# Folding surveillance quadcopter with stabilised zoom camera

**Who and why**
- Police and site-security operators need a camera over a site within minutes.
- They fly, maintain and repair the craft themselves, so crash damage must stay cheap.

**Volume and cost**
- 300 a year.
- Parts and assembly: €4,000 at most.

**Flight**
- 30 minutes per charge, at an average draw of 710 W.
- Lift of at least twice the weight in short bursts, for gusts.
- Take-off mass 7 kg at most.
- Turning rotors stay within a 1.2 m square.

**Transport and ground**
- Folded, with propellers fitted, it goes into a case 650 × 360 × 450 mm inside.
- One person readies it in 3 minutes without tools.
- Survives a 3 g landing on two legs.
- On flat ground, the levelled camera clears the surface by 40 mm at any tilt.

**Camera**
- Looks 150° to either side of forward, straight down and 40° up in level hover.
- Keeps the horizon level at 40° of bank.

**Must work with**
- The fleet's battery: 22.2 V, 20 Ah, 200 × 90 × 62 mm, 2.2 kg; 60 A continuous, 100 A for seconds.
- The fleet's zoom block: 44 × 52 × 66 mm, 230 g, 12 V.
- Ground stations at 1.4 GHz (video) and 900 MHz (command).

**Environment**
- −10 to 40 °C, light rain, dust and grass.

**Repair**
- The operator changes any propeller, motor or leg with hand tools, without soldering and without removing the other arms.

# The design

## What 710 W allows

The pack holds 22.2 × 20 = 444 Wh. Using four fifths of it at 710 W gives 444 × 0.8 / 710 = 0.5 h. This draw governs the mass more tightly than the 7 kg limit does. I budget 5.5 kg, or 54 N, and size the hover for 60 N because the metal frame is the least certain part of the estimate.

Load cases:
- Full lift: 32 N at one rotor. On the longer front arm this gives 32 × 0.231 = 7.4 N·m at the fold.
- Landing: 5.5 × 9.81 × 3 / 2 = 81 N on each of two legs. A front foot stands 288 mm out from its fold, so this gives 81 × 0.288 = 23.3 N·m there, the larger load.

## Rotors that still fit the case

| Option | Result |
|---|---|
| Four 457 mm propellers, 800 mm diagonal | Chosen: 1,023 mm square over the tips, 109 mm between neighbouring tips |
| Four 559 mm propellers | Less hover power, but folded length is at least 116 + 559 = 675 mm, over the case's 650 |
| Six smaller rotors | Two more arms and motors add about 0.9 kg; at equal disc area, hover power rises by about (6.4/5.5)^1.5 = 1.26 |
| A second battery | 7.7 kg, over the limit |

Each propeller sits directly on a bought 5208 outrunner. Hover needs about 0.35 N·m at 3,700 rpm, so the four shafts take 4 × 0.35 × 387 = 542 W. With 80% assumed for motors and controllers, and about 30 W for electronics, the draw is about 710 W.

## Folding four arms at one level

The arms reach 231 mm at the front and 200 mm at the rear, but the pivots are only 315 mm apart lengthwise. Arms folded on one line would collide. Folding at two heights would need a bay about 70 mm high. I set the front pivots at x = ±93 and the rear ones at ±123. The folded tubes then lie side by side with 5 mm between them, and the bay stays 36 mm high.

A long pivot bolt would block the motor wires. Each milled root instead turns on two short stainless bushes, one per plate, with an open fork between them. The landing's 23.3 N·m becomes 23.3 / 0.0372 = 630 N at each plate. On a 6.95 mm bush in 1.2 mm plate that is 76 MPa.

A spring pin locks each arm open or folded. Its 7.95 mm collar drops into an 8 mm hole in the lower plate. A finger presses the button 3.2 mm, and the button then runs in a slot to the other hole. Posts end the swing.

The 25 mm tube has a 1 mm wall. At the root's mouth it sees 81 × 233 / 435 mm³ = 43 MPa in that landing. Its 23 mm bore carries the wires, and a liner keeps the motor clamp from crushing it.

## Two plates instead of a shell

A moulded structural shell would need large tools for 300 craft a year, and a crack would scrap it. Two laser-cut plates on turned spacers need none. Carbon plate 2 mm thick weighs 3.2 kg/m²; 1.2 mm aluminium weighs 3.4. For so little mass, the cost aim decides for aluminium, which also takes clinched standoffs. Printed side and tail panels, bonded to the spacers, close the bay and carry shear between the plates.

| Pieces | Material | Process and what it asks |
|---|---|---|
| Main plates | 7075-T6 | Laser-cut; pivot and lock holes reamed |
| Roots, motor mounts, sockets, heat sinks, gimbal arms | 6061-T6 | Milled; corners get cutter radii |
| Arm tubes; legs | 6061-T6; 7075-T6 | Sawn tube |
| Bushes, lock pins | Stainless 303 | Turned |
| Nose, panels, camera lid | PA12 | Powder-printed, no tools |
| Canopy, hatch | ASA | Vacuum-formed with leaning walls |
| Lamp covers | Polycarbonate | Injection-moulded with draft |
| Feet; dampers | EPDM; silicone | Compression-moulded round a core |
| Gasket, battery pad | Foam | Laser-cut sheet |

## Keeping the camera still

Geared servos would bring backlash into a zoomed picture, so three frameless motors drive pan, roll and tilt directly. They have no holding brakes, so the moving parts must balance. The camera hangs 33 mm ahead of the pan axis to offset the roll motor behind it.

The needs below assume 1 mm of imbalance on roll and tilt, and 120°/s reached in 0.1 s, which is 21 rad/s². Masses and inertias are estimates.

| Axis | Need | Motor, rated / peak |
|---|---|---|
| Each rotor | 0.35 N·m hover | 0.5 / 0.75 N·m |
| Pan | 0.0019 kg·m² × 21 = 0.04 N·m | 0.15 / 0.25 |
| Roll | 0.005 + 0.018 = 0.023 N·m | 0.15 / 0.25 |
| Tilt | 0.004 + 0.010 = 0.014 N·m | 0.08 / 0.15 |

The roll joint carries the longest overhang. The camera and yoke give at most 0.55 × 9.81 × 0.106 = 0.57 N·m. Over bearing centres 14 mm apart, that is about 41 N on each 6700 bearing, and three times as much in a 3 g landing. A dowel in an arc slot ends each axis's travel before the wires are wrung. Four silicone dampers hang the gimbal, with nylon pins as a second hold.

## Legs and ground clearance

The legs are 10 mm tubes with a 1 mm wall, leaning out 9°. An 81 N landing load acts 40 mm off the socket's mouth: 81 × 40 / 58 mm³ = 56 MPa. The tilt axis stands 107 mm above ground and the camera's farthest corner reaches 57.5 mm, leaving 49 mm.

## Power, heat and wires

The battery feeds a power board through AWG8 leads. AWG16 pairs feed four speed controllers, each screwed to a finned heat sink that reaches outside air. Each motor's own leads run through its arm to a plug under a deck window, so a motor change needs no soldering. Fine gimbal wires pass through the hollow joint shafts. The flight supply is the only seven-way lead, so it fits no other socket. The two antennas hang below the tail, clear of the metal plates.

## Building and opening it

1. Fit posts, radios, panels, power and gimbal boards, controllers and heat sinks to the lower plate.
2. Build each arm aside, set it over its lock pin and fit the lower pivot.
3. Build the gimbal, thread its loom and hang it, then fit the flight controller, which covers two of the gimbal's screws.
4. Close the upper plate and fit the upper pivots.
5. Fit tray, receiver, canopy, nose and antennas, then propellers and battery.

Two thumb screws free the battery hatch. For a motor, the operator removes the hatch, canopy, lamp cover and leg, pulls the plug and the rubber cleat that grips the wires, undoes four screws and draws the leads out through the arm.

## Check against the brief

- **30 minutes, 710 W:** not shown, as the sum has no spare on an assumed 80%. The rotors' draw must be measured on a stand before release, and mass cut if it is higher; to be flight-tested.
- **Twice the weight in lift:** met by calculation. 4 × 32 = 128 N is 2.4 times 54 N, and still 2.1 times 60 N. Lifting 108 N takes (542 × 1.8^1.5 / 0.8 + 30) / 22.2 = 75 A of the pack's 100 A.
- **7 kg:** estimated at 5.5 kg; to be weighed.
- **1.2 m square:** met, 1,023 mm.
- **Case:** met, about 575 × 315 × 401 mm with propellers laid nearly along the arms, inside 650 × 360 × 450 mm.
- **Ready in 3 minutes:** no tools needed; time to be tested.
- **3 g landing:** under an upright load the leg's 56 MPa and the arm tube's 43 MPa, or 76 MPa at its screw holes with a notch factor of 3, stay below yields of about 500 and 275 MPa; folds, sockets, bonds and mounts to be tested.
- **40 mm under the camera:** met, 49 mm.
- **Camera angles:** the travel meets them: 170° to each side, 90° down, 50° up, 60° of roll. The view is missed at one extreme: turned 150° and looking 40° up, the camera sees the underside of the tail. Clearing it means hanging the gimbal lower on longer legs, which costs folded height and mass; the model below still has the higher gimbal and shorter legs. May the pilot turn the whole craft for that view instead?
- **Battery, zoom block and radio bands:** sizes, voltages and bands met; the pack has 2 mm of room. Hover takes 710 / 22.2 = 32 A of its 60 A. Full lift takes (4 × 0.75 × 576 / 0.8 + 30) / 22.2 = 99 A of 100 A, too close on a guessed efficiency: the flight controller must cap the total.
- **Temperature, rain, dust and grass:** to be tested. Boards are lacquered and the canopy is sealed, but the side vents and motors are open. The pack's capacity at −10 °C and the controllers' heat at 40 °C have to be worked out first.
- **Repairs:** met for propellers (two screws) and legs (eight, with the lamp cover's). For motors, drawing the plug out past the wall's wire clip with the upper plate on is to be tested; if it can't pass the clip's 6.3 mm bore and 4.4 mm mouth, the clip must be widened.
- **€4,000:** not costed; parts, assembly and crash spares must still be priced. Cut aluminium, printed panels and few moulds serve it.

Trade-offs I accept, except where marked open:
- The legs fold with the arms, so the craft must be held up or propped while folding, and the propellers turned aside by hand.
- Changing a whole arm means lifting the upper plate.
- The legs, the antennas and, when the camera looks up, the arms, motors and propellers cross the picture at some headings. Open: the operators must be asked if they can work with that.
- The camera goes limp without power.
- Four rotors leave no reserve if one fails. So that the craft doesn't drop on someone, its manual must forbid flight over people and say how far to the side they have to be; the zoom can watch them from there. Flying over them would take a drop-tested parachute with its own battery and trigger, which also stops the rotors; the model below lacks it, and mass, flight time, landing loads, folded height and price would have to be worked out again with it. Open: the buyer has yet to say whether the ban suits its sites.

design.py (build123d, millimetres) builds the pieces and their assembly, and ends with product, the parts list, where each made piece names the folder of its shop programs. Its other words: bodies: what moves as one, the first standing still; joins: how the copies of a body hold; joints: a tree, each at 0 in the pose drawn; stops: copies that meet at the end of a range; springs: their two ends; order: each copy with the way it comes from, and how far; show: about six seconds of the product at work; yearly: how many are made in a year; spec: the ratings, loads, sizes and flows of such a product; drives: what moves each axis; tools: tool points with their payload; balances: it walks, flies, swims or balances; harnesses: wires and cables with their ends, holds and runs, cut to length. Part 1 of 3:

FILE: design.py
"""Folding quadcopter for aerial surveillance, with a zoom camera on a three-axis gimbal. The nose points to -y."""

from collections import namedtuple
from functools import cache
from math import atan2, cos, degrees, dist, hypot, pi, radians, sin, tan

from build123d import *


# A drilled hole. d is the thread's size if it is tapped; a blind thread is drilled three pitches deeper.
Bore = namedtuple("Bore", "at along d depth tap through sink", defaults=(False, False, 0))
PITCH = {2: 0.4, 2.5: 0.45, 3: 0.5, 4: 0.7}
CLEAR = {2: 2.4, 2.5: 2.9, 3: 3.4, 4: 4.3}
UP, DOWN = (0, 0, 1), (0, 0, -1)
BASED = (Align.CENTER, Align.CENTER, Align.MIN)


def pairs(*points):
    """Each point and its mirror image across x = 0."""
    return [(side * x, y) for x, y in points for side in (-1, 1)]


def square(x, y, centre=(0, 0)):
    return [(centre[0] + a * x, centre[1] + b * y) for b in (-1, 1) for a in (-1, 1)]


def both_x(half):
    """A whole outline from the corners (x, y[, radius]) of its +x half."""
    return [*half, *[(-p[0], *p[1:]) for p in reversed(half) if p[0]]]


def both_y(half):
    return [*half, *[(p[0], -p[1], *p[2:]) for p in reversed(half) if p[1]]]


def oblong(x0, y0, x1, y1, r=0):
    return [(x0, y0, r), (x1, y0, r), (x1, y1, r), (x0, y1, r)]


def frame(origin, x, z):
    return Location(Plane(origin, x_dir=x, z_dir=z))


def spot(place, *point):
    return [round(v, 4) for v in (place * Pos(*point)).position]


def way(place, *vector):
    return [round(v, 6) for v in (place * Pos(*vector)).position - place.position]


# ---------------------------------------------------------------- layout
ROTOR_XY, ARM_Z = 283, 300
FRONT_PIVOT, REAR_PIVOT = (93, -152), (123, 163)
PIVOTS = pairs(FRONT_PIVOT, REAR_PIVOT)  # front left, front right, rear left, rear right
ROTORS = square(ROTOR_XY, ROTOR_XY)
HEADINGS = [degrees(atan2(r[1] - p[1], r[0] - p[0])) for p, r in zip(PIVOTS, ROTORS)]
REACHES = [hypot(r[0] - p[0], r[1] - p[1]) for p, r in zip(PIVOTS, ROTORS)]
FOLDS = [(to - h + 180) % 360 - 180 for h, to in zip(HEADINGS, (90, 90, -90, -90))]  # folded, the arms lie along the waist
ROOTS = [Pos(*p, ARM_Z) * Rot(0, 0, h) for p, h in zip(PIVOTS, HEADINGS)]
TIPS = [root * Pos(reach, 0, 0) for root, reach in zip(ROOTS, REACHES)]
BLADE_ANGLES, SPINS = (-65, -60, -80, 43), (1, -1, -1, 1)
FLIP = Rot(180, 0, 0)

# ---------------------------------------------------------------- arm root, pivot and lock
ROOT_W, ROOT_H, ROOT_TAIL, ROOT_BLOCK = 31, 35, 17, 20
COLLAR_D, COLLAR_END, COLLAR_SCREW_X, COLLAR_WASHER = 30, 55, 46, (2.7, 6, 0.5)
TUBE_D, TUBE_WALL = 25, 1
TUBE_SEAT, TUBE_START, GLUE_GAP, LEAD_IN = 17, 18.5, 0.1, 0.5
FORK_X, FORK_LOW, FORK_HIGH, FORK_R, WIRE_WAY_D = 14, -7, 10.5, 4.5, 16  # the wires cross the pivot in this fork
WIRE_WAY_Z = (FORK_LOW + FORK_HIGH) / 2
GUIDE_D, GUIDE_BORE, GUIDE_L, GUIDE_R = WIRE_WAY_D - 0.4, 13, 4, 1  # keeps the wires off the edges of root and tube
BUSH_D, BUSH_SEAT, BUSH_FLANGE_D, BUSH_FLANGE_T, PLAY = 7, 2, 10, 1.3, 0.05
SHIM_D, SHIM_T, SHIM_SEAT, SHIM_GRIP, END_FLOAT = 12, 1, 0.5, 0.1, 0.25
# The lock pin's collar stands in one of two holes in the lower plate. Pressed in with 8 N, its button runs in the slot between them.
LOCK_R, LOCK_D, LOCK_L, LOCK_TRAVEL, LOCK_MOUTH = 11.5, 9, 6.5, 3.2, 0.4
LOCK_COLLAR_D, LOCK_CATCH_D, LOCK_STEP = 8, 6.5, 1.4  # the catch under the collar holds an arm that is let go up to 5 degrees short
LOCK_BUTTON_D, LOCK_NOSE_L, LOCK_SLOT = 4.5, 7, 4.9  # a flat hand meets the pivot screw before the pin lets go
LOCK_CUP_D, LOCK_CUP_DEPTH, SPRING_D, SPRING_WIRE, SPRING_FREE = 5.6, 5, 5, 0.5, 12
SPRING_L, LOCK_POCKET = LOCK_CUP_DEPTH + LOCK_TRAVEL, LOCK_L + LOCK_TRAVEL - SHIM_T + SHIM_SEAT
ROOT_PLAN = both_y([(-ROOT_TAIL, ROOT_W / 2, ROOT_W / 2), (ROOT_BLOCK, ROOT_W / 2)])
ROOT_FORK = [(-ROOT_TAIL - 6, FORK_LOW), (FORK_X, FORK_LOW, FORK_R), (FORK_X, FORK_HIGH, FORK_R), (-ROOT_TAIL - 6, FORK_HIGH)]
ROOT_HOLES = [Bore((0, 0, ROOT_H / 2), DOWN, 4, ROOT_H / 2 - FORK_HIGH, True, True),
              Bore((0, 0, -ROOT_H / 2), UP, 4, ROOT_H / 2 + FORK_LOW, True, True),
              *[Bore((COLLAR_SCREW_X, s * COLLAR_D / 2, 0), (0, -s, 0), 2.5, 3, True, True) for s in (-1, 1)]]

# ---------------------------------------------------------------- motor mount, lamp and leg
MOUNT_W, MOUNT_START, MOUNT_END, MOUNT_LOW, MOUNT_TOP = 31, -44, 29, -15.5, 22
CLAMP_BORE, TUBE_END, CLAMP_TOP, CLAMP_R, EAR_W = 25.1, -16, 15, 5.5, 13
SLIT = 2  # wide enough for its cutter
PINCH_X, PINCH_Z, KEY_X = (-38, -25), 18.3, -32
CAVITY_START, CAVITY_W, CAVITY_R, PLATFORM_T, THROAT_D = -14, 26, 4.5, 4, 21
MOTOR_BOLTS = square(12.5 * cos(pi / 4), 12.5 * sin(pi / 4))  # motor face: four M3 on a 25 mm circle
LEAD_SLOT = oblong(-13, -5.5, 4, 5.5, 3.5)
LINER_D, LINER_BORE, LINER_L, LINER_SCREW_X = 22.7, 19, 70, (-51, -79)  # keeps the clamp from crushing the tube
TUBE_CLEAT_X, TUBE_CLEAT_D, TUBE_CLEAT_BORE, TUBE_CLEAT_T = -22, LINER_BORE + 0.6, 6, 3  # grips the wires, and keeps rain out of the tube
LAMP_START, LAMP_END, LAMP_TOP, LAMP_LOW, LAMP_WALL, LAMP_R, DRAFT = -46.5, MOUNT_END, -4, -22, 1.5, 6.5, 1
LAMP_END_R, LAMP_NOTCH, LAMP_NOTCH_W, LAMP_SCREWS = 2.2, 2, 26, ((-40, -12.5), (24.5, -12.5))
LAMP_SHUT_OFF = 4  # degrees that the cover's open end leans, where the mould's halves meet
LAMP_BOARD, LAMP_BOARD_X, LAMP_BOARD_HOLES = (28, 26, 1), -29, [(7, -9.5), (7, 9.5)]
LEG_SPLAY, LEG_D, LEG_WALL, LEG_L = 9, 10, 1, 280
LEG = Pos(13.5, 0, -22.7) * Rot(0, -LEG_SPLAY, 0)
SOCKET_X, SOCKET_W, SOCKET_H, SOCKET_R, SOCKET_SCREW_Z = 14, CAVITY_W - 0.1, 24, 2, (12, 20)
FERRULE_D, FERRULE_L = 13, 22
LEG_TOP, SOCKET_VENT = 6, 8  # the leg is bonded in up to a shoulder inside the socket
FOOT_D, FOOT_L, FOOT_SOLE, FOOT_R, FOOT_GRIP, FOOT_GROOVES = 16, 27, 6, 4, 0.2, (11, 19)
MOUNT_SIDE = [(MOUNT_START, MOUNT_LOW), (MOUNT_END, MOUNT_LOW, 2), (MOUNT_END, -3, 4), (16, MOUNT_TOP, 2), (MOUNT_START, MOUNT_TOP)]
MOUNT_CAVITY = both_y([(MOUNT_END + 6, CAVITY_W / 2), (CAVITY_START, CAVITY_W / 2, CAVITY_R)])
MOUNT_HOLES = [*[Bore((x, y, MOUNT_TOP), DOWN, CLEAR[3], PLATFORM_T, through=True) for x, y in MOTOR_BOLTS],
               *[Bore((x, EAR_W / 2, PINCH_Z), (0, -1, 0), CLEAR[3], (EAR_W - SLIT) / 2, through=True) for x in PINCH_X],
               *[Bore((x, -EAR_W / 2, PINCH_Z), (0, 1, 0), 3, (EAR_W - SLIT) / 2, True, True) for x in PINCH_X],
               *[Bore(spot(LEG, 0, s * MOUNT_W / 2, z), (0, -s, 0), CLEAR[3], (MOUNT_W - CAVITY_W) / 2, through=True, sink=6.8) for s in (-1, 1) for z in SOCKET_SCREW_Z],
               *[Bore((x, s * MOUNT_W / 2, z), (0, -s, 0), 2, 4.2, True, x > 0) for s in (-1, 1) for x, z in LAMP_SCREWS],
               *[Bore((LAMP_BOARD_X + x, y, MOUNT_LOW), UP, 2, 4, True) for x, y in LAMP_BOARD_HOLES],
               Bore((KEY_X, 0, MOUNT_LOW), UP, 3, 3.5, True, True)]
SOCKET_HOLES = [Bore((0, s * SOCKET_W / 2, z), (0, -s, 0), 3, 6.5, True) for s in (-1, 1) for z in SOCKET_SCREW_Z]
LINER_HOLES = [Bore((LINER_D / 2, 0, TUBE_END - x), (-1, 0, 0), 2, 2.5, True, True) for x in LINER_SCREW_X]

# ---------------------------------------------------------------- motor and propeller
MOTOR_D, MOTOR_H, MOTOR_SHAFT, MOTOR_LEAD_X, MOTOR_BEARING_Z = 58, 38, 4, -9, (3, 19)
MOTOR_SEAM = 21  # between the bell's magnet ring and its cap
PROP_R, PROP_PITCH, PROP_HUB_D, PROP_HUB_H, PROP_PLATE_T = 228.5, 155, 22, 8, 2
PROP_BOLTS = pairs((6, 0))  # propeller face: 4 mm bore, two M3 12 mm apart
BLADE = [(8, 6, 6), (22, 9, 9), (38, 11, 15), (58, 12, 25), (82, 13, 28), (115, 13, 26), (155, 12, 20), (195, 11, 13), (218, 9, 9), (PROP_R, 3, 6)]  # radius, leading, trailing

# ---------------------------------------------------------------- frame
PLATE_T, BAY_H = 1.2, 36
EDGE_BREAK = 0.25  # chamfer on the plates' rims, slots and windows, left undrawn
FLOOR_Z, ROOF_Z = ARM_Z - BAY_H / 2, ARM_Z + BAY_H / 2
BELLY_Z, DECK_Z = FLOOR_Z - PLATE_T, ROOF_Z + PLATE_T
PLATE_FRONT = [(12, -191), (110, -175)]
FRONT_SHOULDER = [(123, -168, 8), (125, -155, 10), (97, -114, 120), (82, -68, 120)]
REAR_SHOULDER = [(108, 125, 80), (154, 140, 5), (155, 161, 15), (142, 185, 10), (88, 193, 200), (0, 198, 600)]
LOWER_OUTLINE = both_x([*PLATE_FRONT, *FRONT_SHOULDER, (72, -18, 200), (68, 45, 200), (74, 111, 4), *REAR_SHOULDER])
UPPER_OUTLINE = both_x([*PLATE_FRONT, *FRONT_SHOULDER, (79, -40, 100), (79, 25, 100), (74, 72, 100), (74, 102, 8), *REAR_SHOULDER])
EDGE_SLOTS = [(74.5, -12, 42), (69.5, 50, 38)]  # x, y, length
DECK_WINDOWS = [[(32, -170), (56, -164), (64, -152), (64, -116), (32, -116)], [(94, 174), (96, 149), (72, 142), (54, 150), (54, 172)]]  # over the motors' plugs
SPINE_WINDOWS = [[(17, -178), (17, -127)], [(46, 149), (46, 184)]]
SPACER_D, SPACER_THREAD, SPIGOT_D, SPIGOT_L = 6, 8, 4.6, PLATE_T
STOP_FLATS, STOP_FLATS_L = 5, 3
SIDE_X, SIDE_Y, SIDE_PITCH, TAIL_SPACER = 53, 26, 62, (60, 186)
NOSE_SPACER, SHOULDER_SPACERS, HIP_SPACER = (67, -169), [(70, -143), (70, -52)], (100, 170)
SIDE_SPACERS, TAIL_SPACERS = [NOSE_SPACER, *SHOULDER_SPACERS, *[(SIDE_X, SIDE_Y + k * SIDE_PITCH) for k in (-1, 0, 1)]], pairs(HIP_SPACER, TAIL_SPACER)
SPACERS = pairs(*SIDE_SPACERS) + TAIL_SPACERS
CLIP_BORE, CLIP_WALL, CLIP_W, CLIP_GAP = 6.3, 1.3, 4, 4.4  # each arm's wires leave the bay through a clip in its wall
FRONT_CLIP, REAR_CLIP = (71.5, -158, 24), (103, 179, 21)
OPEN_STOPS = [spot(root, 10, (ROOT_W + SPACER_D) / 2 * (-1 if fold > 0 else 1), 0)[:2] for root, fold in zip(ROOTS, FOLDS)]
FOLD_STOPS = pairs((FRONT_PIVOT[0] - (TUBE_D + SPACER_D) / 2, -70), (REAR_PIVOT[0] - (COLLAR_D + SPACER_D) / 2, 129))
LOCK_HOLES = [spot(root * Rot(0, 0, a), -LOCK_R, 0, 0)[:2] for root, fold in zip(ROOTS, FOLDS) for a in (0, fold)]
PANEL_T, PANEL_H, PANEL_OFFSET, SLEEVE_BORE, VENT, VENT_Z = 1.5, 35.8, 2.5, 6.4, (1.5, 10), 26  # the panels close the bay, and are the frame's shear webs
SHOULDER_WEB_T = 2.5  # the long span that carries the front arms' load
SIDE_LINE = [(x + PANEL_OFFSET, y) for x, y in [(NOSE_SPACER[0], -181), *SIDE_SPACERS, (56, 111.5)]]  # from the nose to the rear heat sink
TAIL_LINE, TAIL_RIB, WING_END = [(0, 193), (60, 190), (112, 185)], 5, 143.5

# ---------------------------------------------------------------- covers
NOSE_LOW, NOSE_TOP, NOSE_WALL, NOSE_GAP, NOSE_LEAN = 280, 330, 2, 0.3, (5, 0.5)
NOSE_FACE = both_x([(92, NOSE_LOW - 1), (109, NOSE_TOP + 1)])
NOSE_SCREWS, NOSE_LUG = pairs((40, -177)), (8, 10)
SKIN, GASKET_T, GASKET_SQUEEZE, GASKET_EDGES = 1, 3, 1, (-0.5, 4)
CANOPY_LOW, SHOULDER_TOP, SPINE_TOP, HATCH_TOP = DECK_Z + GASKET_T - GASKET_SQUEEZE, 331, 360, 393
SHOULDER_LEAN, SPINE_LEAN, CANOPY_R = 5, 4, 3
SHOULDER_PLAN = both_x([(25, -170), (42, -185), (110, -174), (122, -166), (123, -155), (96, -114), (81, -70), (50, -40), (50, 92), (108, 127), (152, 141), (153, 161), (141, 183), (88, 191), (0, 196)])
SPINE_PLAN = both_x([(12, -190), (47, -183), (64, -135), (64, 125), (32, 180)])
HATCH_PLAN, HATCH_LEAN = both_x([(34, -165), (56.5, -120), (56.5, 120), (38, 158)]), 6
HATCH_SIDE = [(-200, 350), (180, 350), (137, HATCH_TOP), (-118, HATCH_TOP)]
HATCH_END = both_x([(86, 350), (43, HATCH_TOP + 1)])
COAMING_H, COAMING_PLAY = 4, 1  # the rim round the battery bay, which locates the hatch
CANOPY_SCREWS, HATCH_SCREWS = pairs((78, -160), (75, -100), (122, 143), (80, 180)), [(0, -109), (0, 109)]
HATCH_POST_D, HATCH_POST_L, TALL_STANDOFF, LOW_STANDOFF, STANDOFF_D = 7, HATCH_TOP - SKIN - DECK_Z, 12, 6, 4.2

# ---------------------------------------------------------------- battery and electronics
BATTERY, BATTERY_PAD, BATTERY_SOCKET = (90, 200, 62), (84, 194, 2), (18, 45)
TRAY_W, TRAY_L, TRAY_H, TRAY_T, TRAY_BEND = 86, 207, 16, 1, 1
TRAY_SCREWS, TRAY_EAR, TRAY_WINDOWS, TRAY_WINDOW = square(SIDE_X, SIDE_PITCH, (0, SIDE_Y)), 10, (-62, 0, 62), (68, 52, 6)
BUFFER_X, BUFFER_W, BUFFER_WALL, BUFFER_RAMP = 28, 24, 1.4, (5, 12)  # caps on the tray's lips lead the pack in, and leave it 2 mm of room
BATTERY_Z = DECK_Z + TRAY_T + BATTERY_PAD[2]
STRAP_Y, STRAP_W, STRAP_T = (-60, 60), 20, 1.5
SINK_L, SINK_W, SINK_T, FIN_DEPTH, FIN_SLOT, FIN_PITCH, FIN_SLOTS = 52, BAY_H, 8, 6, 3, 4.8, 6
SINK_PAD, SINK_BOLTS, SINK_EDGE_X, FRONT_PAD_Y = (36, 24, 4), square(22, 15.75), (-21, 9), -6  # the front pads stand inboard, clear of the side panels
ESC_BOARD, ESC_SHIFT, ESC_HOLES, THERMAL_T = (74, 30, 1.6), -7, [(-4, -9.5), (-4, 9.5)], 0.5
FRONT_SINK, REAR_SINK, REAR_SINK_ANGLE = (62, -105), (79, 131), 35
SINKS = [*[frame((x, y, BELLY_Z), (0, -x, 0), UP) for x, y in pairs(FRONT_SINK)],
         *[Pos(s * REAR_SINK[0], REAR_SINK[1], ARM_Z) * Rot(0, 0, s * REAR_SINK_ANGLE) * frame((0, 0, 0), (s, 0, 0), (0, 1, 0)) for s in (-1, 1)]]
FRONT_PADS = [spot(sink, 0, FRONT_PAD_Y, SINK_PAD[2]) for sink in SINKS[:2]]
PADS = [*[frame(at, (0, -1, 0), UP) for at in FRONT_PADS], *[sink * Pos(0, 0, SINK_PAD[2]) for sink in SINKS[2:]]]
ESCS = [pad * Pos(0, 0, THERMAL_T) for pad in PADS]
FRONT_SINK_SCREWS = [spot(sink, x, y, 0)[:2] for sink in SINKS[:2] for x, y in SINK_BOLTS]
REAR_SINK_SCREWS = [spot(sink, x, 0, -SINK_T / 2)[:2] for sink in SINKS[2:] for x in SINK_EDGE_X]
FRONT_SINK_HOLES = [*[Bore((x, FRONT_PAD_Y + y, SINK_PAD[2]), DOWN, 2, 4.6, True) for x, y in pairs(*ESC_HOLES)],  # one pair for each side of the craft
                    *[Bore((x, y, 0), DOWN, 2.5, SINK_T, True, True) for x, y in SINK_BOLTS]]
REAR_SINK_HOLES = [*[Bore((x, y, SINK_PAD[2]), DOWN, 2, 4.6, True) for x, y in ESC_HOLES],
                   *[Bore((x, s * SINK_W / 2, -SINK_T / 2), (0, -s, 0), 3, 4.5, True, True) for s in (-1, 1) for x in SINK_EDGE_X]]
THIN_PAIR, THICK_PAIR = (2.15, 6), (4.8, 14)  # soldering holes for two AWG16 and two AWG8 wires: drill, pitch
ESC_INLET = (-41, -0.5)
POWER_INLET, POWER_OUTLETS = (16, 24.5), square(33.5, 12)
BOARD_Z, BOARD_R = BELLY_Z + LOW_STANDOFF, 2
POWER_BOARD, POWER_Y, POWER_HOLES = (76, 60, 1.6), 72, square(33.5, 25.5)
FLIGHT_BOARD, FLIGHT_Y, SOFT_PAD, SOFT_PADS = (56, 52, 1.6), 2, (10, 10, 5), square(15.5, 18)
GIMBAL_BOARD, GIMBAL_BOARD_Y, GIMBAL_BOARD_HOLES = (64, 56, 1.6), -105, square(27.5, 23.5)
RADIO, RADIOS, RADIO_BOLTS = (34, 40, 14), pairs((21, 164)), [(0, -14), (0, 14)]
GNSS, GNSS_Y, GNSS_BOLTS = (40, 40, 12), -152, pairs((25, 0))
ANTENNAS, ANTENNA_D, SMA_D, SMA_PITCH, SMA_HOLE = pairs((90, 176)), 11, 6.35, 0.706, 6.5  # SMA bulkhead socket, 1/4-36
ANTENNA_Z = FLOOR_Z - 4.5

# ---------------------------------------------------------------- gimbal
PAN_Y, PAN_ANGLE, ROLL_ANGLE, TILT_ANGLE = -34, 7, -57, -48
CAMERA_AHEAD = 33  # of the pan axis, to balance the roll motor behind it
PAN_RANGE, ROLL_RANGE, TILT_RANGE = (-170, 170), (-60, 60), (-50, 90)
ISOLATOR_T, ISOLATOR_POST_L, ISOLATOR_POSTS, DAMPERS = 1.5, 21, square(24, 16), square(36, 36)
ISOLATOR_OUTLINE = both_x([(18, -37, 8), (27, -45, 8), (45, -45, 9), (45, -27, 8), (32, -14, 8), (32, 14, 8), (45, 27, 8), (45, 45, 9), (27, 45, 8), (18, 37, 8)])
KEY_HOLE = 4  # lets a hex key reach the screws that the gimbal hangs by
DAMPER_GAP, DAMPER_D, DAMPER_NECK, DAMPER_LIP, DAMPER_LIP_T, DAMPER_BORE, DAMPER_WALL = 16, 18, 9, 13, 2, 5, 2
JOINT_D, JOINT_L, LONG_STACK = 38, 18, 5
STACKS = (LONG_STACK, LONG_STACK, 0)  # the pan and roll motors are so much longer than the tilt motor
STOP_DISC_D, STOP_DISC_T, STOP_R, STOP_SLOT, STOP_KEY, DOWEL = 31, 1, 13, 2.6, 4, (2, 6)  # a dowel in an arc slot keeps the loom from being wrung
BEARING_BORE, BEARING_D, BEARING_W, BEARING_Z = 10, 15, 4, (0, 9)  # 6700
BEARING_SEAT, SLIP_SEAT, JOURNAL = BEARING_D - 0.01, BEARING_D + 0.02, BEARING_BORE - 0.01
WAVE_BORE, WAVE_D, WAVE_T, WAVE_ROOM, WAVE_PRESS = 12.4, 14.8, 0.2, 1, 0.2  # a wave washer preloads each pair of bearings while the front ring's bond cures
CARRIER_PILOT, CARRIER_T, CARRIER_L, PILOT_L, STATOR_BORE, STATOR_Z, STATOR_H = 18, 3.5, 13, 1.5, 18, 6, 5
HUB_PILOT, HUB_WEB, HUB_RIM, HUB_STEP, SHAFT_BORE, RACE_D = 12, 3.3, 36, 16.5, 8, 11.4  # the loom's plugs pass the bore
NUT_D, NUT_L, NUT_FLATS, NUT_PITCH, MAGNET = 13, 3.5, 12, 0.5, (8, 13, 2.5)
CARRIER_BOLTS, HUB_BOLTS, PHASE_X, PHASE_PINS = square(9.2, 9.2), square(6.5, 6.5), -12.5, (-3, 0, 3)
ENCODER_D, ENCODER_BORE, ENCODER_T = 33, 14.4, 1
CARRIER_HOLES = [*[Bore((x, y, 0), UP, 2, CARRIER_T, True, True) for x, y in CARRIER_BOLTS],
                 *[Bore((PHASE_X, y, 0), UP, 2, CARRIER_T, through=True) for y in PHASE_PINS]]
LINK_W, LINK_T, LINK_BLEND, LID_T = 27, 12, 8, 1
BAR_FLOOR, LEG_FLOOR, REBATE, DUCT_W, DUCT_WIDE, DUCT_R, ENCODER_POCKET = 2, 2, 1, 12, 23, 3.5, 34
CLEAT, CLEAT_BORE, CLEAT_SLIT = (DUCT_W + 0.8, LINK_T - BAR_FLOOR, 3), 3, 0.6  # rubber blocks that grip the loom in the ducts and keep it off their edges
BAR_CLEAT, LEG_CLEAT, CORNER_CLEAT = 21, 17.5, 1.5
CASE_CLEAT, CASE_CLEAT_BORE, CASE_CLEAT_Y = (17.8, 6, 3), 2, 24  # between two of the camera case's pads
LINK_SCREW_Y, CORNER_SEAT_D, CORNER_SEAT = 10, 5, 6
PAN_DROP, YOKE_BACK, YOKE_SIDE, BAR_NECK = 87, 80, 34, 12
BAR_POCKET, PAN_BACK = 32, YOKE_BACK + BAR_NECK + JOINT_L + LONG_STACK - CAMERA_AHEAD
BAR_DOWELS = {PAN_BACK: (-STOP_R, 0), YOKE_SIDE: (0, STOP_R)}  # by the bar's reach
HOUSING_OUTLINE, HOUSING_BOLTS, HOUSING_DUCT, PAN_LEAD_X = both_y([(-21, 21, 5), (21, 21, 5), (37, 9, 4)]), square(16, 16), 34, 27
SEAT_HOLES, PHASE_SLOT = [Bore((x, y, -LEG_FLOOR), UP, CLEAR[2], LEG_FLOOR, through=True) for x, y in CARRIER_BOLTS], 4
HOUSING_HOLES = [*SEAT_HOLES, *[Bore((x, y, -LINK_T), UP, 3, 7.5, True) for x, y in HOUSING_BOLTS]]
CAMERA_W, CAMERA_H, CAMERA_L, CAMERA_BEVEL, CAMERA_END, CAMERA_WALL = 60, 68, 98, 10, 4, 2
CAMERA_SEAM = -19  # the aluminium case on the motor's side carries the zoom block and sheds its heat; the lid is nylon
CASE_STEPS, CASE_CORNER_R = [(44.5, 23.5), (47, 26.5), (47, 29.5)], 3  # half length and half height of each step of its pocket, from the floor
CASE_PAD, CASE_SPIGOT, CASE_SCREW_GRIP = (14, 9), (5, 1.5), 4
WINDOW_D, WINDOW_T, APERTURE_D = 35, 1.5, 31
BLOCK, BLOCK_BOLTS, CAMERA_BOSSES, BOSS_D = (44, 66, 52), square(27, 13), square(40, 22), 8
IMU_BOARD, IMU_Z, IMU_LIFT, IMU_HOLES = (32, 16, 1), 7, 2, [(-1, 4.5), (12.5, -4.5)]
ISOLATOR_HIGH = BELLY_Z - ISOLATOR_POST_L - ISOLATOR_T
ISOLATOR_LOW = ISOLATOR_HIGH - DAMPER_GAP - ISOLATOR_T
PAN = Pos(0, PAN_Y, ISOLATOR_LOW - LINK_T - JOINT_L - LONG_STACK - BAR_NECK - PAN_DROP) * Rot(0, 0, PAN_ANGLE)
CROSSING = PAN * Pos(0, -CAMERA_AHEAD, 0)  # of the roll and tilt axes
ROLL = CROSSING * Rot(0, ROLL_ANGLE, 0)
TILT = ROLL * Rot(TILT_ANGLE, 0, 0)
CAMERA = TILT * Pos(JOINT_L + CAMERA_W / 2 - YOKE_SIDE, 0, 0)  # off the roll axis, to balance the tilt motor
ROLL_SEAT, TILT_SEAT = frame((0, CAMERA_AHEAD + PAN_BACK, 0), UP, (0, -1, 0)), frame((-YOKE_SIDE, 0, 0), (0, 1, 0), (1, 0, 0))
STATORS = [frame((0, PAN_Y, ISOLATOR_LOW - LINK_T), (0, -1, 0), DOWN), CROSSING * ROLL_SEAT, ROLL * TILT_SEAT]
HUBS = [PAN * frame((0, 0, PAN_DROP + BAR_NECK + JOINT_L + LONG_STACK), (0, -1, 0), DOWN), ROLL * ROLL_SEAT, TILT * TILT_SEAT]
BARS = [PAN * frame((0, 0, PAN_DROP), (0, 1, 0), UP), ROLL * frame((0, YOKE_BACK, 0), (-1, 0, 0), (0, 1, 0))]
IMU = CAMERA * frame((0, BLOCK[1] / 2 + IMU_LIFT, IMU_Z), (-1, 0, 0), (0, 1, 0))

# Grommets: bore, hole in the plate, outside
SMALL_GROMMET, LARGE_GROMMET, WIDE_GROMMET, GROMMET_LIP, PLUG_SLOT = (3.6, 8, 11), (13, 17, 21), (26, 30, 34), 1.5, 3.5  # the wide one passes the battery's plug
BELLY_GROMMETS, GNSS_GROMMET, BATTERY_GROMMET = [(0, PAN_Y), (0, PAN_Y - PAN_LEAD_X)], (-20, -114.5), (BATTERY_SOCKET[0], 126)


# ---------------------------------------------------------------- features
def rounded(corners, closed=True):
    """Each corner as (start, middle, end) of its fillet, or as (point,) if it is sharp."""
    out = []
    for k, corner in enumerate(corners):
        p, r = Vector(*corner[:2]), corner[2] if len(corner) > 2 else 0
        if not r or not closed and k in (0, len(corners) - 1):
            out.append((p,))
            continue
        a, b = ((Vector(*corners[i % len(corners)][:2]) - p).normalized() for i in (k - 1, k + 1))
        half = radians(a.get_angle(b)) / 2
        out.append((p + a * (r / tan(half)), p + (a + b).normalized() * (r / sin(half) - r), p + b * (r / tan(half))))
    return out


def outline(corners, plane=Plane.XY):
    """A sketch through corners (x, y[, radius])."""
    bends = rounded(corners)
    arcs = [Edge.make_three_point_arc(*bend) for bend in bends if len(bend) == 3]
    lines = [Edge.make_line(a[-1], b[0]) for a, b in zip(bends, bends[1:] + bends[:1]) if (b[0] - a[-1]).length > 1e-6]
    with BuildSketch(plane) as sketch:
        make_face(arcs + lines)
    return sketch.sketch


def inset(corners, by):
    """An anticlockwise polygon with each side moved inward."""
    out = []
    for k, corner in enumerate(corners):
        p = Vector(*corner[:2])
        a, b = (p - Vector(*corners[k - 1][:2])).normalized(), (Vector(*corners[(k + 1) % len(corners)][:2]) - p).normalized()
        q = p + Vector(-a.Y - b.Y, a.X + b.X) * (by / (1 + a.dot(b)))
        out.append((q.X, q.Y))
    return out


def prism(corners, low, high, plane=Plane.XY, mode=Mode.ADD):
    extrude(outline(corners, plane.offset(low)), high - low, dir=plane.z_dir, mode=mode)


def facets(levels, plane=Plane.XY, mode=Mode.ADD):
    """A body of flat faces through polygons at several heights."""
    loft([outline(corners, plane.offset(z)).face() for z, corners in levels], ruled=True, mode=mode)


def spun(profile, mode=Mode.ADD):
    """A body of revolution about z through (radius, z[, fillet])."""
    revolve(outline(profile, Plane.XZ), Axis.Z, mode=mode)


def rods(d, low, high, at=((0, 0),), plane=Plane.XY, mode=Mode.ADD):
    with Locations(*[plane.location * Pos(x, y, low) for x, y in at]):
        Cylinder(d / 2, high - low, align=BASED, mode=mode)


def holes(d, low, high, at=((0, 0),), plane=Plane.XY):
    rods(d, low, high, at, plane, Mode.SUBTRACT)


@cache
def hole_room(d, depth, tap, through, sink):
    core, reach = ((d - PITCH[d]) / 2, depth + 3 * PITCH[d]) if tap else (d / 2, depth)
    mouth = [(sink / 2, 0), (d / 2, (sink - d) / 2)] if sink else [(d / 2, 0)]
    floor = [(0, depth)] if through else [(core, depth), (core, reach), (0, reach + core * tan(radians(20)))]
    with BuildPart() as p:
        spun([(0, 0), *mouth, (d / 2, depth), *floor])
    return p.part.solid()


def drill(bores):
    if bores:
        add([Plane(b.at, z_dir=b.along).location * hole_room(*b[2:]) for b in bores], mode=Mode.SUBTRACT)


def turned(profile, bores=()):
    with BuildPart() as p:
        spun(profile)
        drill(bores)
    return p.part


def ring(bore, d, height):
    return turned(oblong(bore / 2, 0, d / 2, height))


def flat(sketch, thickness):
    with BuildPart() as p:
        extrude(sketch, thickness, dir=UP)
    return p.part


def pierce(d, at=((0, 0),)):
    with Locations(*[tuple(p) for p in at]):
        Circle(d / 2, mode=Mode.SUBTRACT)


def arc_slot(centre, r, start, sweep, width):
    SlotArc(Edge.make_three_point_arc(*[Vector(*centre) + Vector(r, 0).rotate(Axis.Z, start + share * sweep) for share in (0, 0.5, 1)]), width, mode=Mode.SUBTRACT)


def centred(size, r=0):
    return oblong(-size[0] / 2, -size[1] / 2, size[0] / 2, size[1] / 2, r)


def card(size, r, *drilled):
    """A rounded rectangle of sheet with sets of holes (diameter, places): boards and pads."""
    with BuildSketch() as s:
        RectangleRounded(*size[:2], r)
        for d, at in drilled:
            pierce(d, at)
    return flat(s.sketch, size[2])


def poles(centre, pair, angle=90):
    """The two soldering holes of a pair of wires, plus first."""
    u, v = pair[1] / 2 * cos(radians(angle)), pair[1] / 2 * sin(radians(angle))
    return [(centre[0] + s * u, centre[1] + s * v) for s in (-1, 1)]


def shifted(points, y):
    return [(a, b + y) for a, b in points]


# ---------------------------------------------------------------- frame
RADIO_SCREWS = [(x + a, y + b) for x, y in RADIOS for a, b in RADIO_BOLTS]
BOARD_SCREWS = shifted(POWER_HOLES, POWER_Y) + shifted(GIMBAL_BOARD_HOLES, GIMBAL_BOARD_Y)
TALL_STANDOFFS = CANOPY_SCREWS + shifted(GNSS_BOLTS, GNSS_Y)


def lower_plate(stock=0):
    """With stock, the lock holes are so much under size."""
    with BuildSketch() as s:
        add(outline(LOWER_OUTLINE))
        pierce(BUSH_D, PIVOTS)
        for pivot, heading, fold in zip(PIVOTS, HEADINGS, FOLDS):
            arc_slot(pivot, LOCK_R, heading + 180, fold, LOCK_SLOT)
        pierce(LOCK_COLLAR_D - stock, LOCK_HOLES)
        pierce(CLEAR[3], SPACERS + OPEN_STOPS + FOLD_STOPS + NOSE_SCREWS + REAR_SINK_SCREWS + RADIO_SCREWS + shifted(ISOLATOR_POSTS, PAN_Y))
        pierce(CLEAR[2.5], FRONT_SINK_SCREWS)
        pierce(STANDOFF_D, BOARD_SCREWS)
        pierce(SMA_HOLE, ANTENNAS)
        pierce(SMALL_GROMMET[1], BELLY_GROMMETS)
        with Locations((0, PAN_Y - PAN_LEAD_X / 2)):  # with the grommets out, the gimbal's plugs pass here
            Rectangle(PLUG_SLOT, PAN_LEAD_X, mode=Mode.SUBTRACT)
        with Locations(*[(x, y) for x, y, _ in FRONT_PADS]):
            RectangleRounded(SINK_PAD[1] + 0.4, SINK_PAD[0] + 0.4, 2, mode=Mode.SUBTRACT)
    return flat(s.sketch, PLATE_T)


def make_lower_plate():
    return lower_plate()


def make_upper_plate():
    with BuildSketch() as s:
        add(outline(UPPER_OUTLINE))
        pierce(BUSH_D, PIVOTS)
        pierce(CLEAR[3], SPACERS + REAR_SINK_SCREWS + HATCH_SCREWS)
        pierce(SPIGOT_D + 0.4, OPEN_STOPS + FOLD_STOPS)
        pierce(STANDOFF_D, TALL_STANDOFFS)
        pierce(LARGE_GROMMET[1], [GNSS_GROMMET])
        pierce(WIDE_GROMMET[1], [BATTERY_GROMMET])
        for x, y, length in EDGE_SLOTS:
            with Locations(*pairs((x, y))):
                SlotOverall(length, 3.5, rotation=90, mode=Mode.SUBTRACT)
        with Locations(*pairs(*[((BATTERY[0] + STRAP_T) / 2, y) for y in STRAP_Y])):
            SlotOverall(STRAP_W + 4, 3.5, rotation=90, mode=Mode.SUBTRACT)
        with Locations(*[(0, y) for y in TRAY_WINDOWS]):
            RectangleRounded(*TRAY_WINDOW, mode=Mode.SUBTRACT)
        add([outline([(s * x, y, 4) for x, y in window]) for window in DECK_WINDOWS for s in (-1, 1)], mode=Mode.SUBTRACT)
        add([outline([(x, y, 4) for x, y in both_x(window)]) for window in SPINE_WINDOWS], mode=Mode.SUBTRACT)
    return flat(s.sketch, PLATE_T)


def post_holes(length):
    return [Bore((0, 0, 0), UP, 3, min(SPACER_THREAD, length / 2 - 3), True), Bore((0, 0, length), DOWN, 3, min(SPACER_THREAD, length / 2 - 3), True)]


def post_profile(d, length):
    return [(0, 0), (d / 2 - 0.3, 0), (d / 2, 0.3), (d / 2, length - 0.3), (d / 2 - 0.3, length), (0, length)]


def make_frame_spacer():
    return turned(post_profile(SPACER_D, BAY_H), post_holes(BAY_H))


def make_isolator_post():
    return turned(post_profile(SPACER_D, ISOLATOR_POST_L), post_holes(ISOLATOR_POST_L))


def make_hatch_post():
    return turned(post_profile(HATCH_POST_D, HATCH_POST_L), post_holes(HATCH_POST_L))


STOP_PROFILE = [*post_profile(SPACER_D, BAY_H)[:-1], (SPIGOT_D / 2, BAY_H), (SPIGOT_D / 2, BAY_H + SPIGOT_L - 0.3), (SPIGOT_D / 2 - 0.3, BAY_H + SPIGOT_L), (0, BAY_H + SPIGOT_L)]


def make_stop_post():
    with BuildPart() as p:
        spun(STOP_PROFILE)
        for s in (-1, 1):
            prism(oblong(-SPACER_D, s * STOP_FLATS / 2, SPACER_D, s * SPACER_D), BAY_H - STOP_FLATS_L, BAY_H, mode=Mode.SUBTRACT)
        drill(post_holes(BAY_H)[:1])
    return p.part


def panel_wall(line):
    """A panel's wall, on the +x side of a line."""
    prism([*line, *[(x + PANEL_T, y) for x, y in reversed(line)]], 0, PANEL_H)


def sleeves(spacers):
    rods(SLEEVE_BORE + 2 * PANEL_T, 0, PANEL_H, spacers)
    holes(SLEEVE_BORE, 0, PANEL_H, spacers)


def lead_clip(x, y, z):
    """A ring in a wall, open at the top, that an arm's wires are pressed into."""
    rods(CLIP_BORE + 2 * CLIP_WALL, x - CLIP_W / 2, x + CLIP_W / 2, [(y, z)], Plane.YZ)
    holes(CLIP_BORE, x - CLIP_W, x + CLIP_W, [(y, z)], Plane.YZ)
    prism(oblong(x - CLIP_W, y - CLIP_GAP / 2, x + CLIP_W, y + CLIP_GAP / 2), z, BAY_H, mode=Mode.SUBTRACT)


def vents(count, plane, at):
    with BuildSketch(plane) as s:
        with Locations(*[(u, VENT_Z) for u in at]), GridLocations(8, 0, count, 1):
            SlotOverall(VENT[1], VENT[0], rotation=90)
    return s.sketch


def make_right_side_panel():
    with BuildPart() as p:
        panel_wall(SIDE_LINE)
        (x, front), (_, back) = SHOULDER_SPACERS
        outside = x + PANEL_OFFSET + PANEL_T
        prism(oblong(outside - SHOULDER_WEB_T, front, outside, back), 0, PANEL_H)
        sleeves(SIDE_SPACERS)
        lead_clip(*FRONT_CLIP)
        extrude(vents(5, Plane.YZ.offset(SIDE_X), [SIDE_Y + s * SIDE_PITCH / 2 for s in (-1, 1)]), 6, both=True, mode=Mode.SUBTRACT)
    return p.part


def make_left_side_panel():
    return mirror(make_right_side_panel(), Plane.YZ)


def make_tail_panel():
    wing = HIP_SPACER[0] + PANEL_OFFSET
    with BuildPart() as p:
        for depth, low, high in ((PANEL_T, 0, PANEL_H), (TAIL_RIB, 0, 2 * PANEL_T), (TAIL_RIB, PANEL_H - 2 * PANEL_T, PANEL_H)):
            prism(both_x([*[(x, y - depth) for x, y in TAIL_LINE], *reversed(TAIL_LINE)]), low, high)
        for x in (-wing - PANEL_T, wing):  # wings reach the rear heat sinks
            panel_wall([(x, WING_END), (x, TAIL_LINE[-1][1])])
        sleeves(TAIL_SPACERS)
        for s in (-1, 1):
            lead_clip(s * REAR_CLIP[0], *REAR_CLIP[1:])
        extrude(vents(10, Plane.XZ.offset(-TAIL_LINE[0][1]), [0]), 8, both=True, mode=Mode.SUBTRACT)
    return p.part


# ---------------------------------------------------------------- covers
def nose_band(z, back, front):
    """The nose's plan at height z, between two distances ahead of its inner face; back None reaches the plates' edge."""
    rise = (z - NOSE_LOW) / (NOSE_TOP - NOSE_LOW)
    line = lambda ahead: both_x([(x, y - NOSE_GAP - (0 if ahead is None else ahead + lean * rise)) for (x, y), lean in zip(PLATE_FRONT[::-1], NOSE_LEAN[::-1])])
    return z, line(back) + line(front)[::-1]


def make_nose():
    with BuildPart() as p:
        facets([nose_band(NOSE_LOW, None, NOSE_WALL), nose_band(NOSE_TOP, None, NOSE_WALL)])
        facets([nose_band(FLOOR_Z + NOSE_LUG[1] + 2, -8, 0), nose_band(NOSE_TOP - NOSE_WALL, -8, 0)], mode=Mode.SUBTRACT)
        prism(NOSE_FACE, 0, 220, Plane.XZ, Mode.INTERSECT)
        (x0, y0), (x1, y1) = PLATE_FRONT
        edge = lambda x: y0 + (abs(x) - x0) * (y1 - y0) / (x1 - x0) - NOSE_GAP - NOSE_WALL / 2
        r = NOSE_LUG[0] / 2
        for x, y in NOSE_SCREWS:
            prism([(x - r, edge(x - r)), (x + r, edge(x + r)), (x + r, y + r, r), (x - r, y + r, r)], FLOOR_Z, FLOOR_Z + NOSE_LUG[1])
        holes(2.3, FLOOR_Z, FLOOR_Z + NOSE_LUG[1], NOSE_SCREWS)
    return p.part


def hatch_level(z, wall):
    slope = HATCH_LEAN / (HATCH_TOP - SPINE_TOP)
    return z, inset(HATCH_PLAN, wall * hypot(1, slope) + slope * (z - SPINE_TOP))


def canopy_tier(plan, top, lean, wall, below):
    slope = lean / (top - CANOPY_LOW)
    with BuildPart() as p:
        facets([(z, inset(plan, wall * hypot(1, slope) + slope * (z - CANOPY_LOW))) for z in (CANOPY_LOW - below, top - wall)])
        fillet(p.edges().group_by(Axis.Z)[-1], CANOPY_R - wall)
    return p.part


@cache
def canopy_body(wall=0, below=0):
    """The canopy's outside, or with wall the room in it, carried on below its rim."""
    with BuildPart() as p:
        for plan, top, lean in ((SHOULDER_PLAN, SHOULDER_TOP, SHOULDER_LEAN), (SPINE_PLAN, SPINE_TOP, SPINE_LEAN)):
            add(canopy_tier(plan, top, lean, wall, below))
        facets([hatch_level(z, SKIN + COAMING_PLAY + wall) for z in (SPINE_TOP - 2 * SKIN, SPINE_TOP + 2 * COAMING_H - wall)])
    return p.part


CANOPY_HOLES = [Bore((x, y, SHOULDER_TOP), DOWN, CLEAR[3], SKIN, through=True) for x, y in CANOPY_SCREWS]
HATCH_HOLES = [Bore((x, y, HATCH_TOP), DOWN, CLEAR[3], SKIN, through=True) for x, y in HATCH_SCREWS]


def make_canopy():
    with BuildPart() as p:
        add(canopy_body())
        add(canopy_body(SKIN, 1), mode=Mode.SUBTRACT)
        split(bisect_by=Plane.XY.offset(SPINE_TOP + COAMING_H), keep=Keep.BOTTOM)
        drill(CANOPY_HOLES)
    return p.part


def make_gasket():
    with BuildSketch() as s:
        for by, mode in zip(GASKET_EDGES, (Mode.ADD, Mode.SUBTRACT)):
            for plan in (SHOULDER_PLAN, SPINE_PLAN):
                add(outline(inset(plan, by)), mode=mode)
    return flat(s.sketch, GASKET_T)


@cache
def hatch_body(wall=0, below=0):
    with BuildPart() as p:
        facets([hatch_level(z, wall) for z in (SPINE_TOP - below, HATCH_TOP + 2)])
        prism(inset(HATCH_SIDE, wall), -100, 100, Plane.YZ, Mode.INTERSECT)
        prism(inset(HATCH_END, wall), -200, 200, Plane.XZ, Mode.INTERSECT)
    return p.part


def make_battery_hatch():
    with BuildPart() as p:
        add(hatch_body())
        add(hatch_body(SKIN, 1), mode=Mode.SUBTRACT)
        drill(HATCH_HOLES)
    return p.part


def tray_ears():
    with BuildSketch() as s:
        with Locations(*[(0, y) for _, y in TRAY_SCREWS[::2]]):
            SlotCenterToCenter(2 * SIDE_X, TRAY_EAR)
    return s.sketch


def tray_cutouts():
    with BuildSketch() as s:
        with Locations(*[(0, y) for y in TRAY_WINDOWS]):
            RectangleRounded(*TRAY_WINDOW)
        with Locations(*TRAY_SCREWS):
            Circle(CLEAR[3] / 2)
    return s.sketch


def make_battery_tray():
    end = TRAY_L / 2
    with BuildPart() as p:
        prism([(-end, TRAY_H), (-end, 0, TRAY_BEND + TRAY_T), (end, 0, TRAY_BEND + TRAY_T), (end, TRAY_H), (end - TRAY_T, TRAY_H),
               (end - TRAY_T, TRAY_T, TRAY_BEND), (TRAY_T - end, TRAY_T, TRAY_BEND), (TRAY_T - end, TRAY_H)], -TRAY_W / 2, TRAY_W / 2, Plane.YZ)
        extrude(tray_ears(), TRAY_T, dir=UP)
        extrude(tray_cutouts(), TRAY_T, dir=UP, mode=Mode.SUBTRACT)
    return p.part


def make_battery_buffer():
    """Its origin is on the middle of the lip's edge; the pack lies toward -y."""
    slot, (run, rise) = TRAY_T / 2 + GLUE_GAP, BUFFER_RAMP
    face, back, foot = -slot - BUFFER_WALL, run - slot, 3 - TRAY_H
    with BuildPart() as p:
        prism([(face, foot), (-slot, foot), (-slot, 0), (slot, 0), (slot, foot / 2), (-face, foot / 2), (back, rise), (face + run, rise), (face, 0)], -BUFFER_W / 2, BUFFER_W / 2, Plane.YZ)
    return p.part


def make_battery_pad():
    with BuildSketch() as s:
        RectangleRounded(*BATTERY_PAD[:2], 6)
        add(tray_cutouts(), mode=Mode.SUBTRACT)
    return flat(s.sketch, BATTERY_PAD[2])


# ---------------------------------------------------------------- arms
def make_arm_root():
    bore = TUBE_D / 2 + GLUE_GAP
    with BuildPart() as p:
        prism(ROOT_PLAN, -ROOT_H / 2, ROOT_H / 2)
        rods(COLLAR_D, ROOT_BLOCK, COLLAR_END, plane=Plane.YZ)
        revolve(outline([(TUBE_SEAT, 0), (TUBE_SEAT, bore), (COLLAR_END - LEAD_IN, bore), (COLLAR_END, bore + LEAD_IN), (COLLAR_END, 0)]), Axis.X, mode=Mode.SUBTRACT)
        prism(ROOT_FORK, -ROOT_W, ROOT_W, Plane.XZ, Mode.SUBTRACT)
        holes(WIRE_WAY_D, FORK_X - FORK_R, TUBE_SEAT, [(0, WIRE_WAY_Z)], Plane.YZ)
        holes(BUSH_D, ROOT_H / 2 - BUSH_SEAT, ROOT_H / 2)
        holes(BUSH_D, -ROOT_H / 2, BUSH_SEAT - ROOT_H / 2)
        holes(SHIM_D, ROOT_H / 2 - SHIM_SEAT, ROOT_H / 2)
        holes(SHIM_D, -ROOT_H / 2, SHIM_SEAT - ROOT_H / 2)
        drill([*ROOT_HOLES, Bore((-LOCK_R, 0, -ROOT_H / 2), UP, LOCK_D, LOCK_POCKET, through=True, sink=LOCK_D + 2 * LOCK_MOUTH)])
    return p.part


def make_wire_guide():
    """A bush with round mouths. Its flange is bonded into the root together with the arm's tube, which traps it."""
    flange = TUBE_START - TUBE_SEAT
    with BuildPart() as p:
        rods(TUBE_D - 0.2, 0, flange, [(-WIRE_WAY_Z, 0)])
        rods(GUIDE_D, -GUIDE_L, 0)
        holes(GUIDE_BORE, -GUIDE_L, flange)
        fillet(p.edges().filter_by(GeomType.CIRCLE).sort_by(SortBy.RADIUS)[:2], GUIDE_R)
    return p.part


BUSH_L = BUSH_SEAT - SHIM_SEAT + SHIM_T + PLATE_T + END_FLOAT
BUSH_PROFILE = [(CLEAR[4] / 2, 0), ((BUSH_D - PLAY) / 2 - 0.3, 0), ((BUSH_D - PLAY) / 2, 0.3), ((BUSH_D - PLAY) / 2, BUSH_L), (BUSH_FLANGE_D / 2, BUSH_L),
                (BUSH_FLANGE_D / 2, BUSH_L + BUSH_FLANGE_T), (CLEAR[4] / 2, BUSH_L + BUSH_FLANGE_T)]
LOCK_PROFILE = [(0, -LOCK_NOSE_L), (LOCK_BUTTON_D / 2 - 0.3, -LOCK_NOSE_L), (LOCK_BUTTON_D / 2, 0.3 - LOCK_NOSE_L), (LOCK_BUTTON_D / 2, -2 * LOCK_STEP),
                (LOCK_CATCH_D / 2, -2 * LOCK_STEP), (LOCK_CATCH_D / 2, -LOCK_STEP), ((LOCK_COLLAR_D - PLAY) / 2 - 0.2, -LOCK_STEP), ((LOCK_COLLAR_D - PLAY) / 2, 0.2 - LOCK_STEP),
                ((LOCK_COLLAR_D - PLAY) / 2, 0), ((LOCK_D - PLAY) / 2, 0), ((LOCK_D - PLAY) / 2, LOCK_L - 0.3), ((LOCK_D - PLAY) / 2 - 0.3, LOCK_L), (0, LOCK_L)]


def make_pivot_bush():
    return turned(BUSH_PROFILE)


def make_pivot_shim():
    return ring(BUSH_D + 0.3, SHIM_D + SHIM_GRIP, SHIM_T)


def make_lock_pin():
    with BuildPart() as p:
        spun(LOCK_PROFILE)
        holes(LOCK_CUP_D, LOCK_L - LOCK_CUP_DEPTH, LOCK_L)
    return p.part


def make_lock_spring():
    return ring(SPRING_D - 2 * SPRING_WIRE, SPRING_D, SPRING_L)

def tube_holes(reach):
    return [*[Bore((COLLAR_SCREW_X, s * TUBE_D / 2, 0), (0, -s, 0), 2.7, 2, through=True) for s in (-1, 1)],
            *[Bore((reach + x, 0, -TUBE_D / 2), UP, 3.2 if x == KEY_X else CLEAR[2], 2, through=True) for x in (KEY_X, *LINER_SCREW_X)]]


def arm_tube(reach):
    with BuildPart() as p:
        rods(TUBE_D, TUBE_START, reach + TUBE_END, plane=Plane.YZ)
        holes(TUBE_D - 2 * TUBE_WALL, TUBE_START, reach + TUBE_END, plane=Plane.YZ)
        drill(tube_holes(reach))
    return p.part


def make_front_tube():
    return arm_tube(REACHES[0])


def make_rear_tube():
    return arm_tube(REACHES[2])


LINER_PROFILE = [(LINER_BORE / 2, 0), (LINER_D / 2 - LEAD_IN, 0), (LINER_D / 2, LEAD_IN), (LINER_D / 2, LINER_L - LEAD_IN), (LINER_D / 2 - LEAD_IN, LINER_L), (LINER_BORE / 2, LINER_L)]


def make_tube_liner():
    return turned(LINER_PROFILE, LINER_HOLES)


def make_tube_cleat():
    with BuildSketch() as s:
        Circle(TUBE_CLEAT_D / 2)
        pierce(TUBE_CLEAT_BORE)
        Rectangle(CLEAT_SLIT, TUBE_CLEAT_D, align=(Align.CENTER, Align.MIN), mode=Mode.SUBTRACT)
    return flat(s.sketch, TUBE_CLEAT_T)


def clamp_shoulder(side, r=0):
    """What is cut away beside one ear of the clamp; r rounds its inner corners."""
    near, far, top = side * EAR_W / 2, side * (MOUNT_W / 2 + 8), MOUNT_TOP + 5
    return [(near, top, r), (near, CLAMP_TOP, r), (side * MOUNT_W / 2, CLAMP_TOP, CLAMP_R), (side * MOUNT_W / 2, CLAMP_R, r), (far, CLAMP_R, r), (far, top, r)]


def make_motor_mount():
    half, bore = MOUNT_W / 2, CLAMP_BORE / 2
    with BuildPart() as p:
        prism(MOUNT_SIDE, -half, half, Plane.XZ)
        for s in (-1, 1):  # the clamp's shoulders leave its two ears standing
            prism(clamp_shoulder(s), MOUNT_START, TUBE_END, Plane.YZ, Mode.SUBTRACT)
        revolve(outline([(MOUNT_START, 0), (MOUNT_START, bore + LEAD_IN), (MOUNT_START + LEAD_IN, bore), (TUBE_END, bore), (TUBE_END, THROAT_D / 2),
                         (CAVITY_START + CAVITY_R, THROAT_D / 2), (CAVITY_START + CAVITY_R, 0)]), Axis.X, mode=Mode.SUBTRACT)
        prism(oblong(MOUNT_START, -SLIT / 2, TUBE_END, SLIT / 2), 0, MOUNT_TOP, mode=Mode.SUBTRACT)
        prism(oblong(TUBE_END - SLIT, -half, TUBE_END, half), 0, MOUNT_TOP, mode=Mode.SUBTRACT)
        prism(MOUNT_CAVITY, MOUNT_LOW, MOUNT_TOP - PLATFORM_T, mode=Mode.SUBTRACT)
        prism(LEAD_SLOT, 0, MOUNT_TOP, mode=Mode.SUBTRACT)
        drill(MOUNT_HOLES)
    return p.part


LAMP_SLOPE = tan(radians(DRAFT))
LAMP_HALF = MOUNT_W / 2 + LAMP_WALL + LAMP_SLOPE * (LAMP_TOP - MOUNT_LOW)
LAMP_SEAT = LAMP_HALF - LAMP_SLOPE * (LAMP_TOP - LAMP_SCREWS[0][1])
LAMP_HOLES = [Bore((x, s * LAMP_HALF, z), (0, -s, 0), CLEAR[2], 2.5, through=True) for s in (-1, 1) for x, z in LAMP_SCREWS]


def lamp_trough(wall=0, end=LAMP_END):
    """The lamp cover's outside, or with wall the room in it."""
    low, lean = LAMP_LOW + wall, LAMP_SLOPE * (LAMP_TOP - LAMP_LOW - wall)
    knee = end - tan(radians(LAMP_SHUT_OFF)) * (LAMP_TOP - MOUNT_LOW)
    with BuildPart() as p:
        prism(both_x([(LAMP_HALF - wall - lean, low, LAMP_R - wall), (LAMP_HALF - wall, LAMP_TOP)]), LAMP_START, end, Plane.YZ)
        prism([(LAMP_START + wall, LAMP_TOP), (LAMP_START + wall + lean, low - 1), (end - 7, low - 1), (knee, MOUNT_LOW, 4), (end, LAMP_TOP)], -MOUNT_W, MOUNT_W, Plane.XZ, Mode.INTERSECT)
        fillet(p.faces().sort_by(Axis.X)[0].edges().sort_by(Axis.Z)[:-1], LAMP_END_R - wall)
    return p.part


def lamp_moulding():
    with BuildPart() as p:
        add(lamp_trough())
        add(lamp_trough(LAMP_WALL, LAMP_END + 12), mode=Mode.SUBTRACT)
        holes(TUBE_D + 1, LAMP_START - 1, MOUNT_START + 1, plane=Plane.YZ)
        prism(both_y([(LAMP_END + 1, LAMP_NOTCH_W / 2), (LAMP_NOTCH, LAMP_NOTCH_W / 2, 2)]), LAMP_LOW - 1, LAMP_TOP, mode=Mode.SUBTRACT)
    return p.part


def make_lamp_cover():
    with BuildPart() as p:
        add(lamp_moulding())
        drill(LAMP_HOLES)
    return p.part


def make_leg_socket():
    with BuildPart() as p:
        prism(centred((SOCKET_X, SOCKET_W), SOCKET_R), 0, SOCKET_H)
        rods(FERRULE_D, -FERRULE_L, 0)
        holes(SOCKET_VENT, LEG_TOP, SOCKET_H)
        drill([*SOCKET_HOLES, Bore((0, 0, -FERRULE_L), UP, LEG_D + 2 * GLUE_GAP, FERRULE_L + LEG_TOP, through=True, sink=LEG_D + 2 * GLUE_GAP + 2 * LEAD_IN)])
    return p.part


def make_leg():
    return ring(LEG_D - 2 * LEG_WALL, LEG_D, LEG_L)


FOOT_ROOM = [(LEG_D / 2 - FOOT_GRIP + LEAD_IN, FOOT_L), (LEG_D / 2 - FOOT_GRIP, FOOT_L - LEAD_IN), (LEG_D / 2 - FOOT_GRIP, FOOT_SOLE), (0, FOOT_SOLE)]


def make_foot():
    r = FOOT_D / 2
    with BuildPart() as p:
        spun([(0, 0), (r, 0, FOOT_R), (r, FOOT_L, 1.5), *FOOT_ROOM])
        with Locations(*[(0, 0, z) for z in FOOT_GROOVES]):
            Torus(r + 0.6, 1.2, mode=Mode.SUBTRACT)
    return p.part


def make_propeller_plate():
    with BuildSketch() as s:
        Circle(PROP_HUB_D / 2)
        pierce(MOTOR_SHAFT + 0.2)
        pierce(3.2, PROP_BOLTS)
    return flat(s.sketch, PROP_PLATE_T)


# ---------------------------------------------------------------- electronics
def heat_sink(pad_y, bores):
    with BuildPart() as p:
        prism(centred((SINK_L, SINK_W), 2), -SINK_T, 0)
        prism(centred(SINK_PAD, 2), 0, SINK_PAD[2], Plane((0, pad_y, 0)))
        with Locations((0, 0, -SINK_T)), GridLocations(0, FIN_PITCH, 1, FIN_SLOTS):
            Box(SINK_L, FIN_SLOT, FIN_DEPTH, align=BASED, mode=Mode.SUBTRACT)
        drill(bores)
    return p.part


def make_front_heat_sink():
    return heat_sink(FRONT_PAD_Y, FRONT_SINK_HOLES)


def make_rear_heat_sink():
    return heat_sink(0, REAR_SINK_HOLES)


def make_thermal_pad():
    return card((SINK_PAD[0], SINK_PAD[1] + 4, THERMAL_T), 2, (3, ESC_HOLES))


def make_soft_pad():
    return card(SOFT_PAD, 1)


def make_speed_controller():
    with BuildSketch() as s:
        with Locations((ESC_SHIFT, 0)):
            RectangleRounded(*ESC_BOARD[:2], BOARD_R)
        pierce(2.2, ESC_HOLES)
        pierce(THIN_PAIR[0], poles(ESC_INLET, THIN_PAIR))
    return flat(s.sketch, ESC_BOARD[2])


def make_power_board():
    return card(POWER_BOARD, BOARD_R, (3.2, POWER_HOLES), (THICK_PAIR[0], poles(POWER_INLET, THICK_PAIR, 0)))
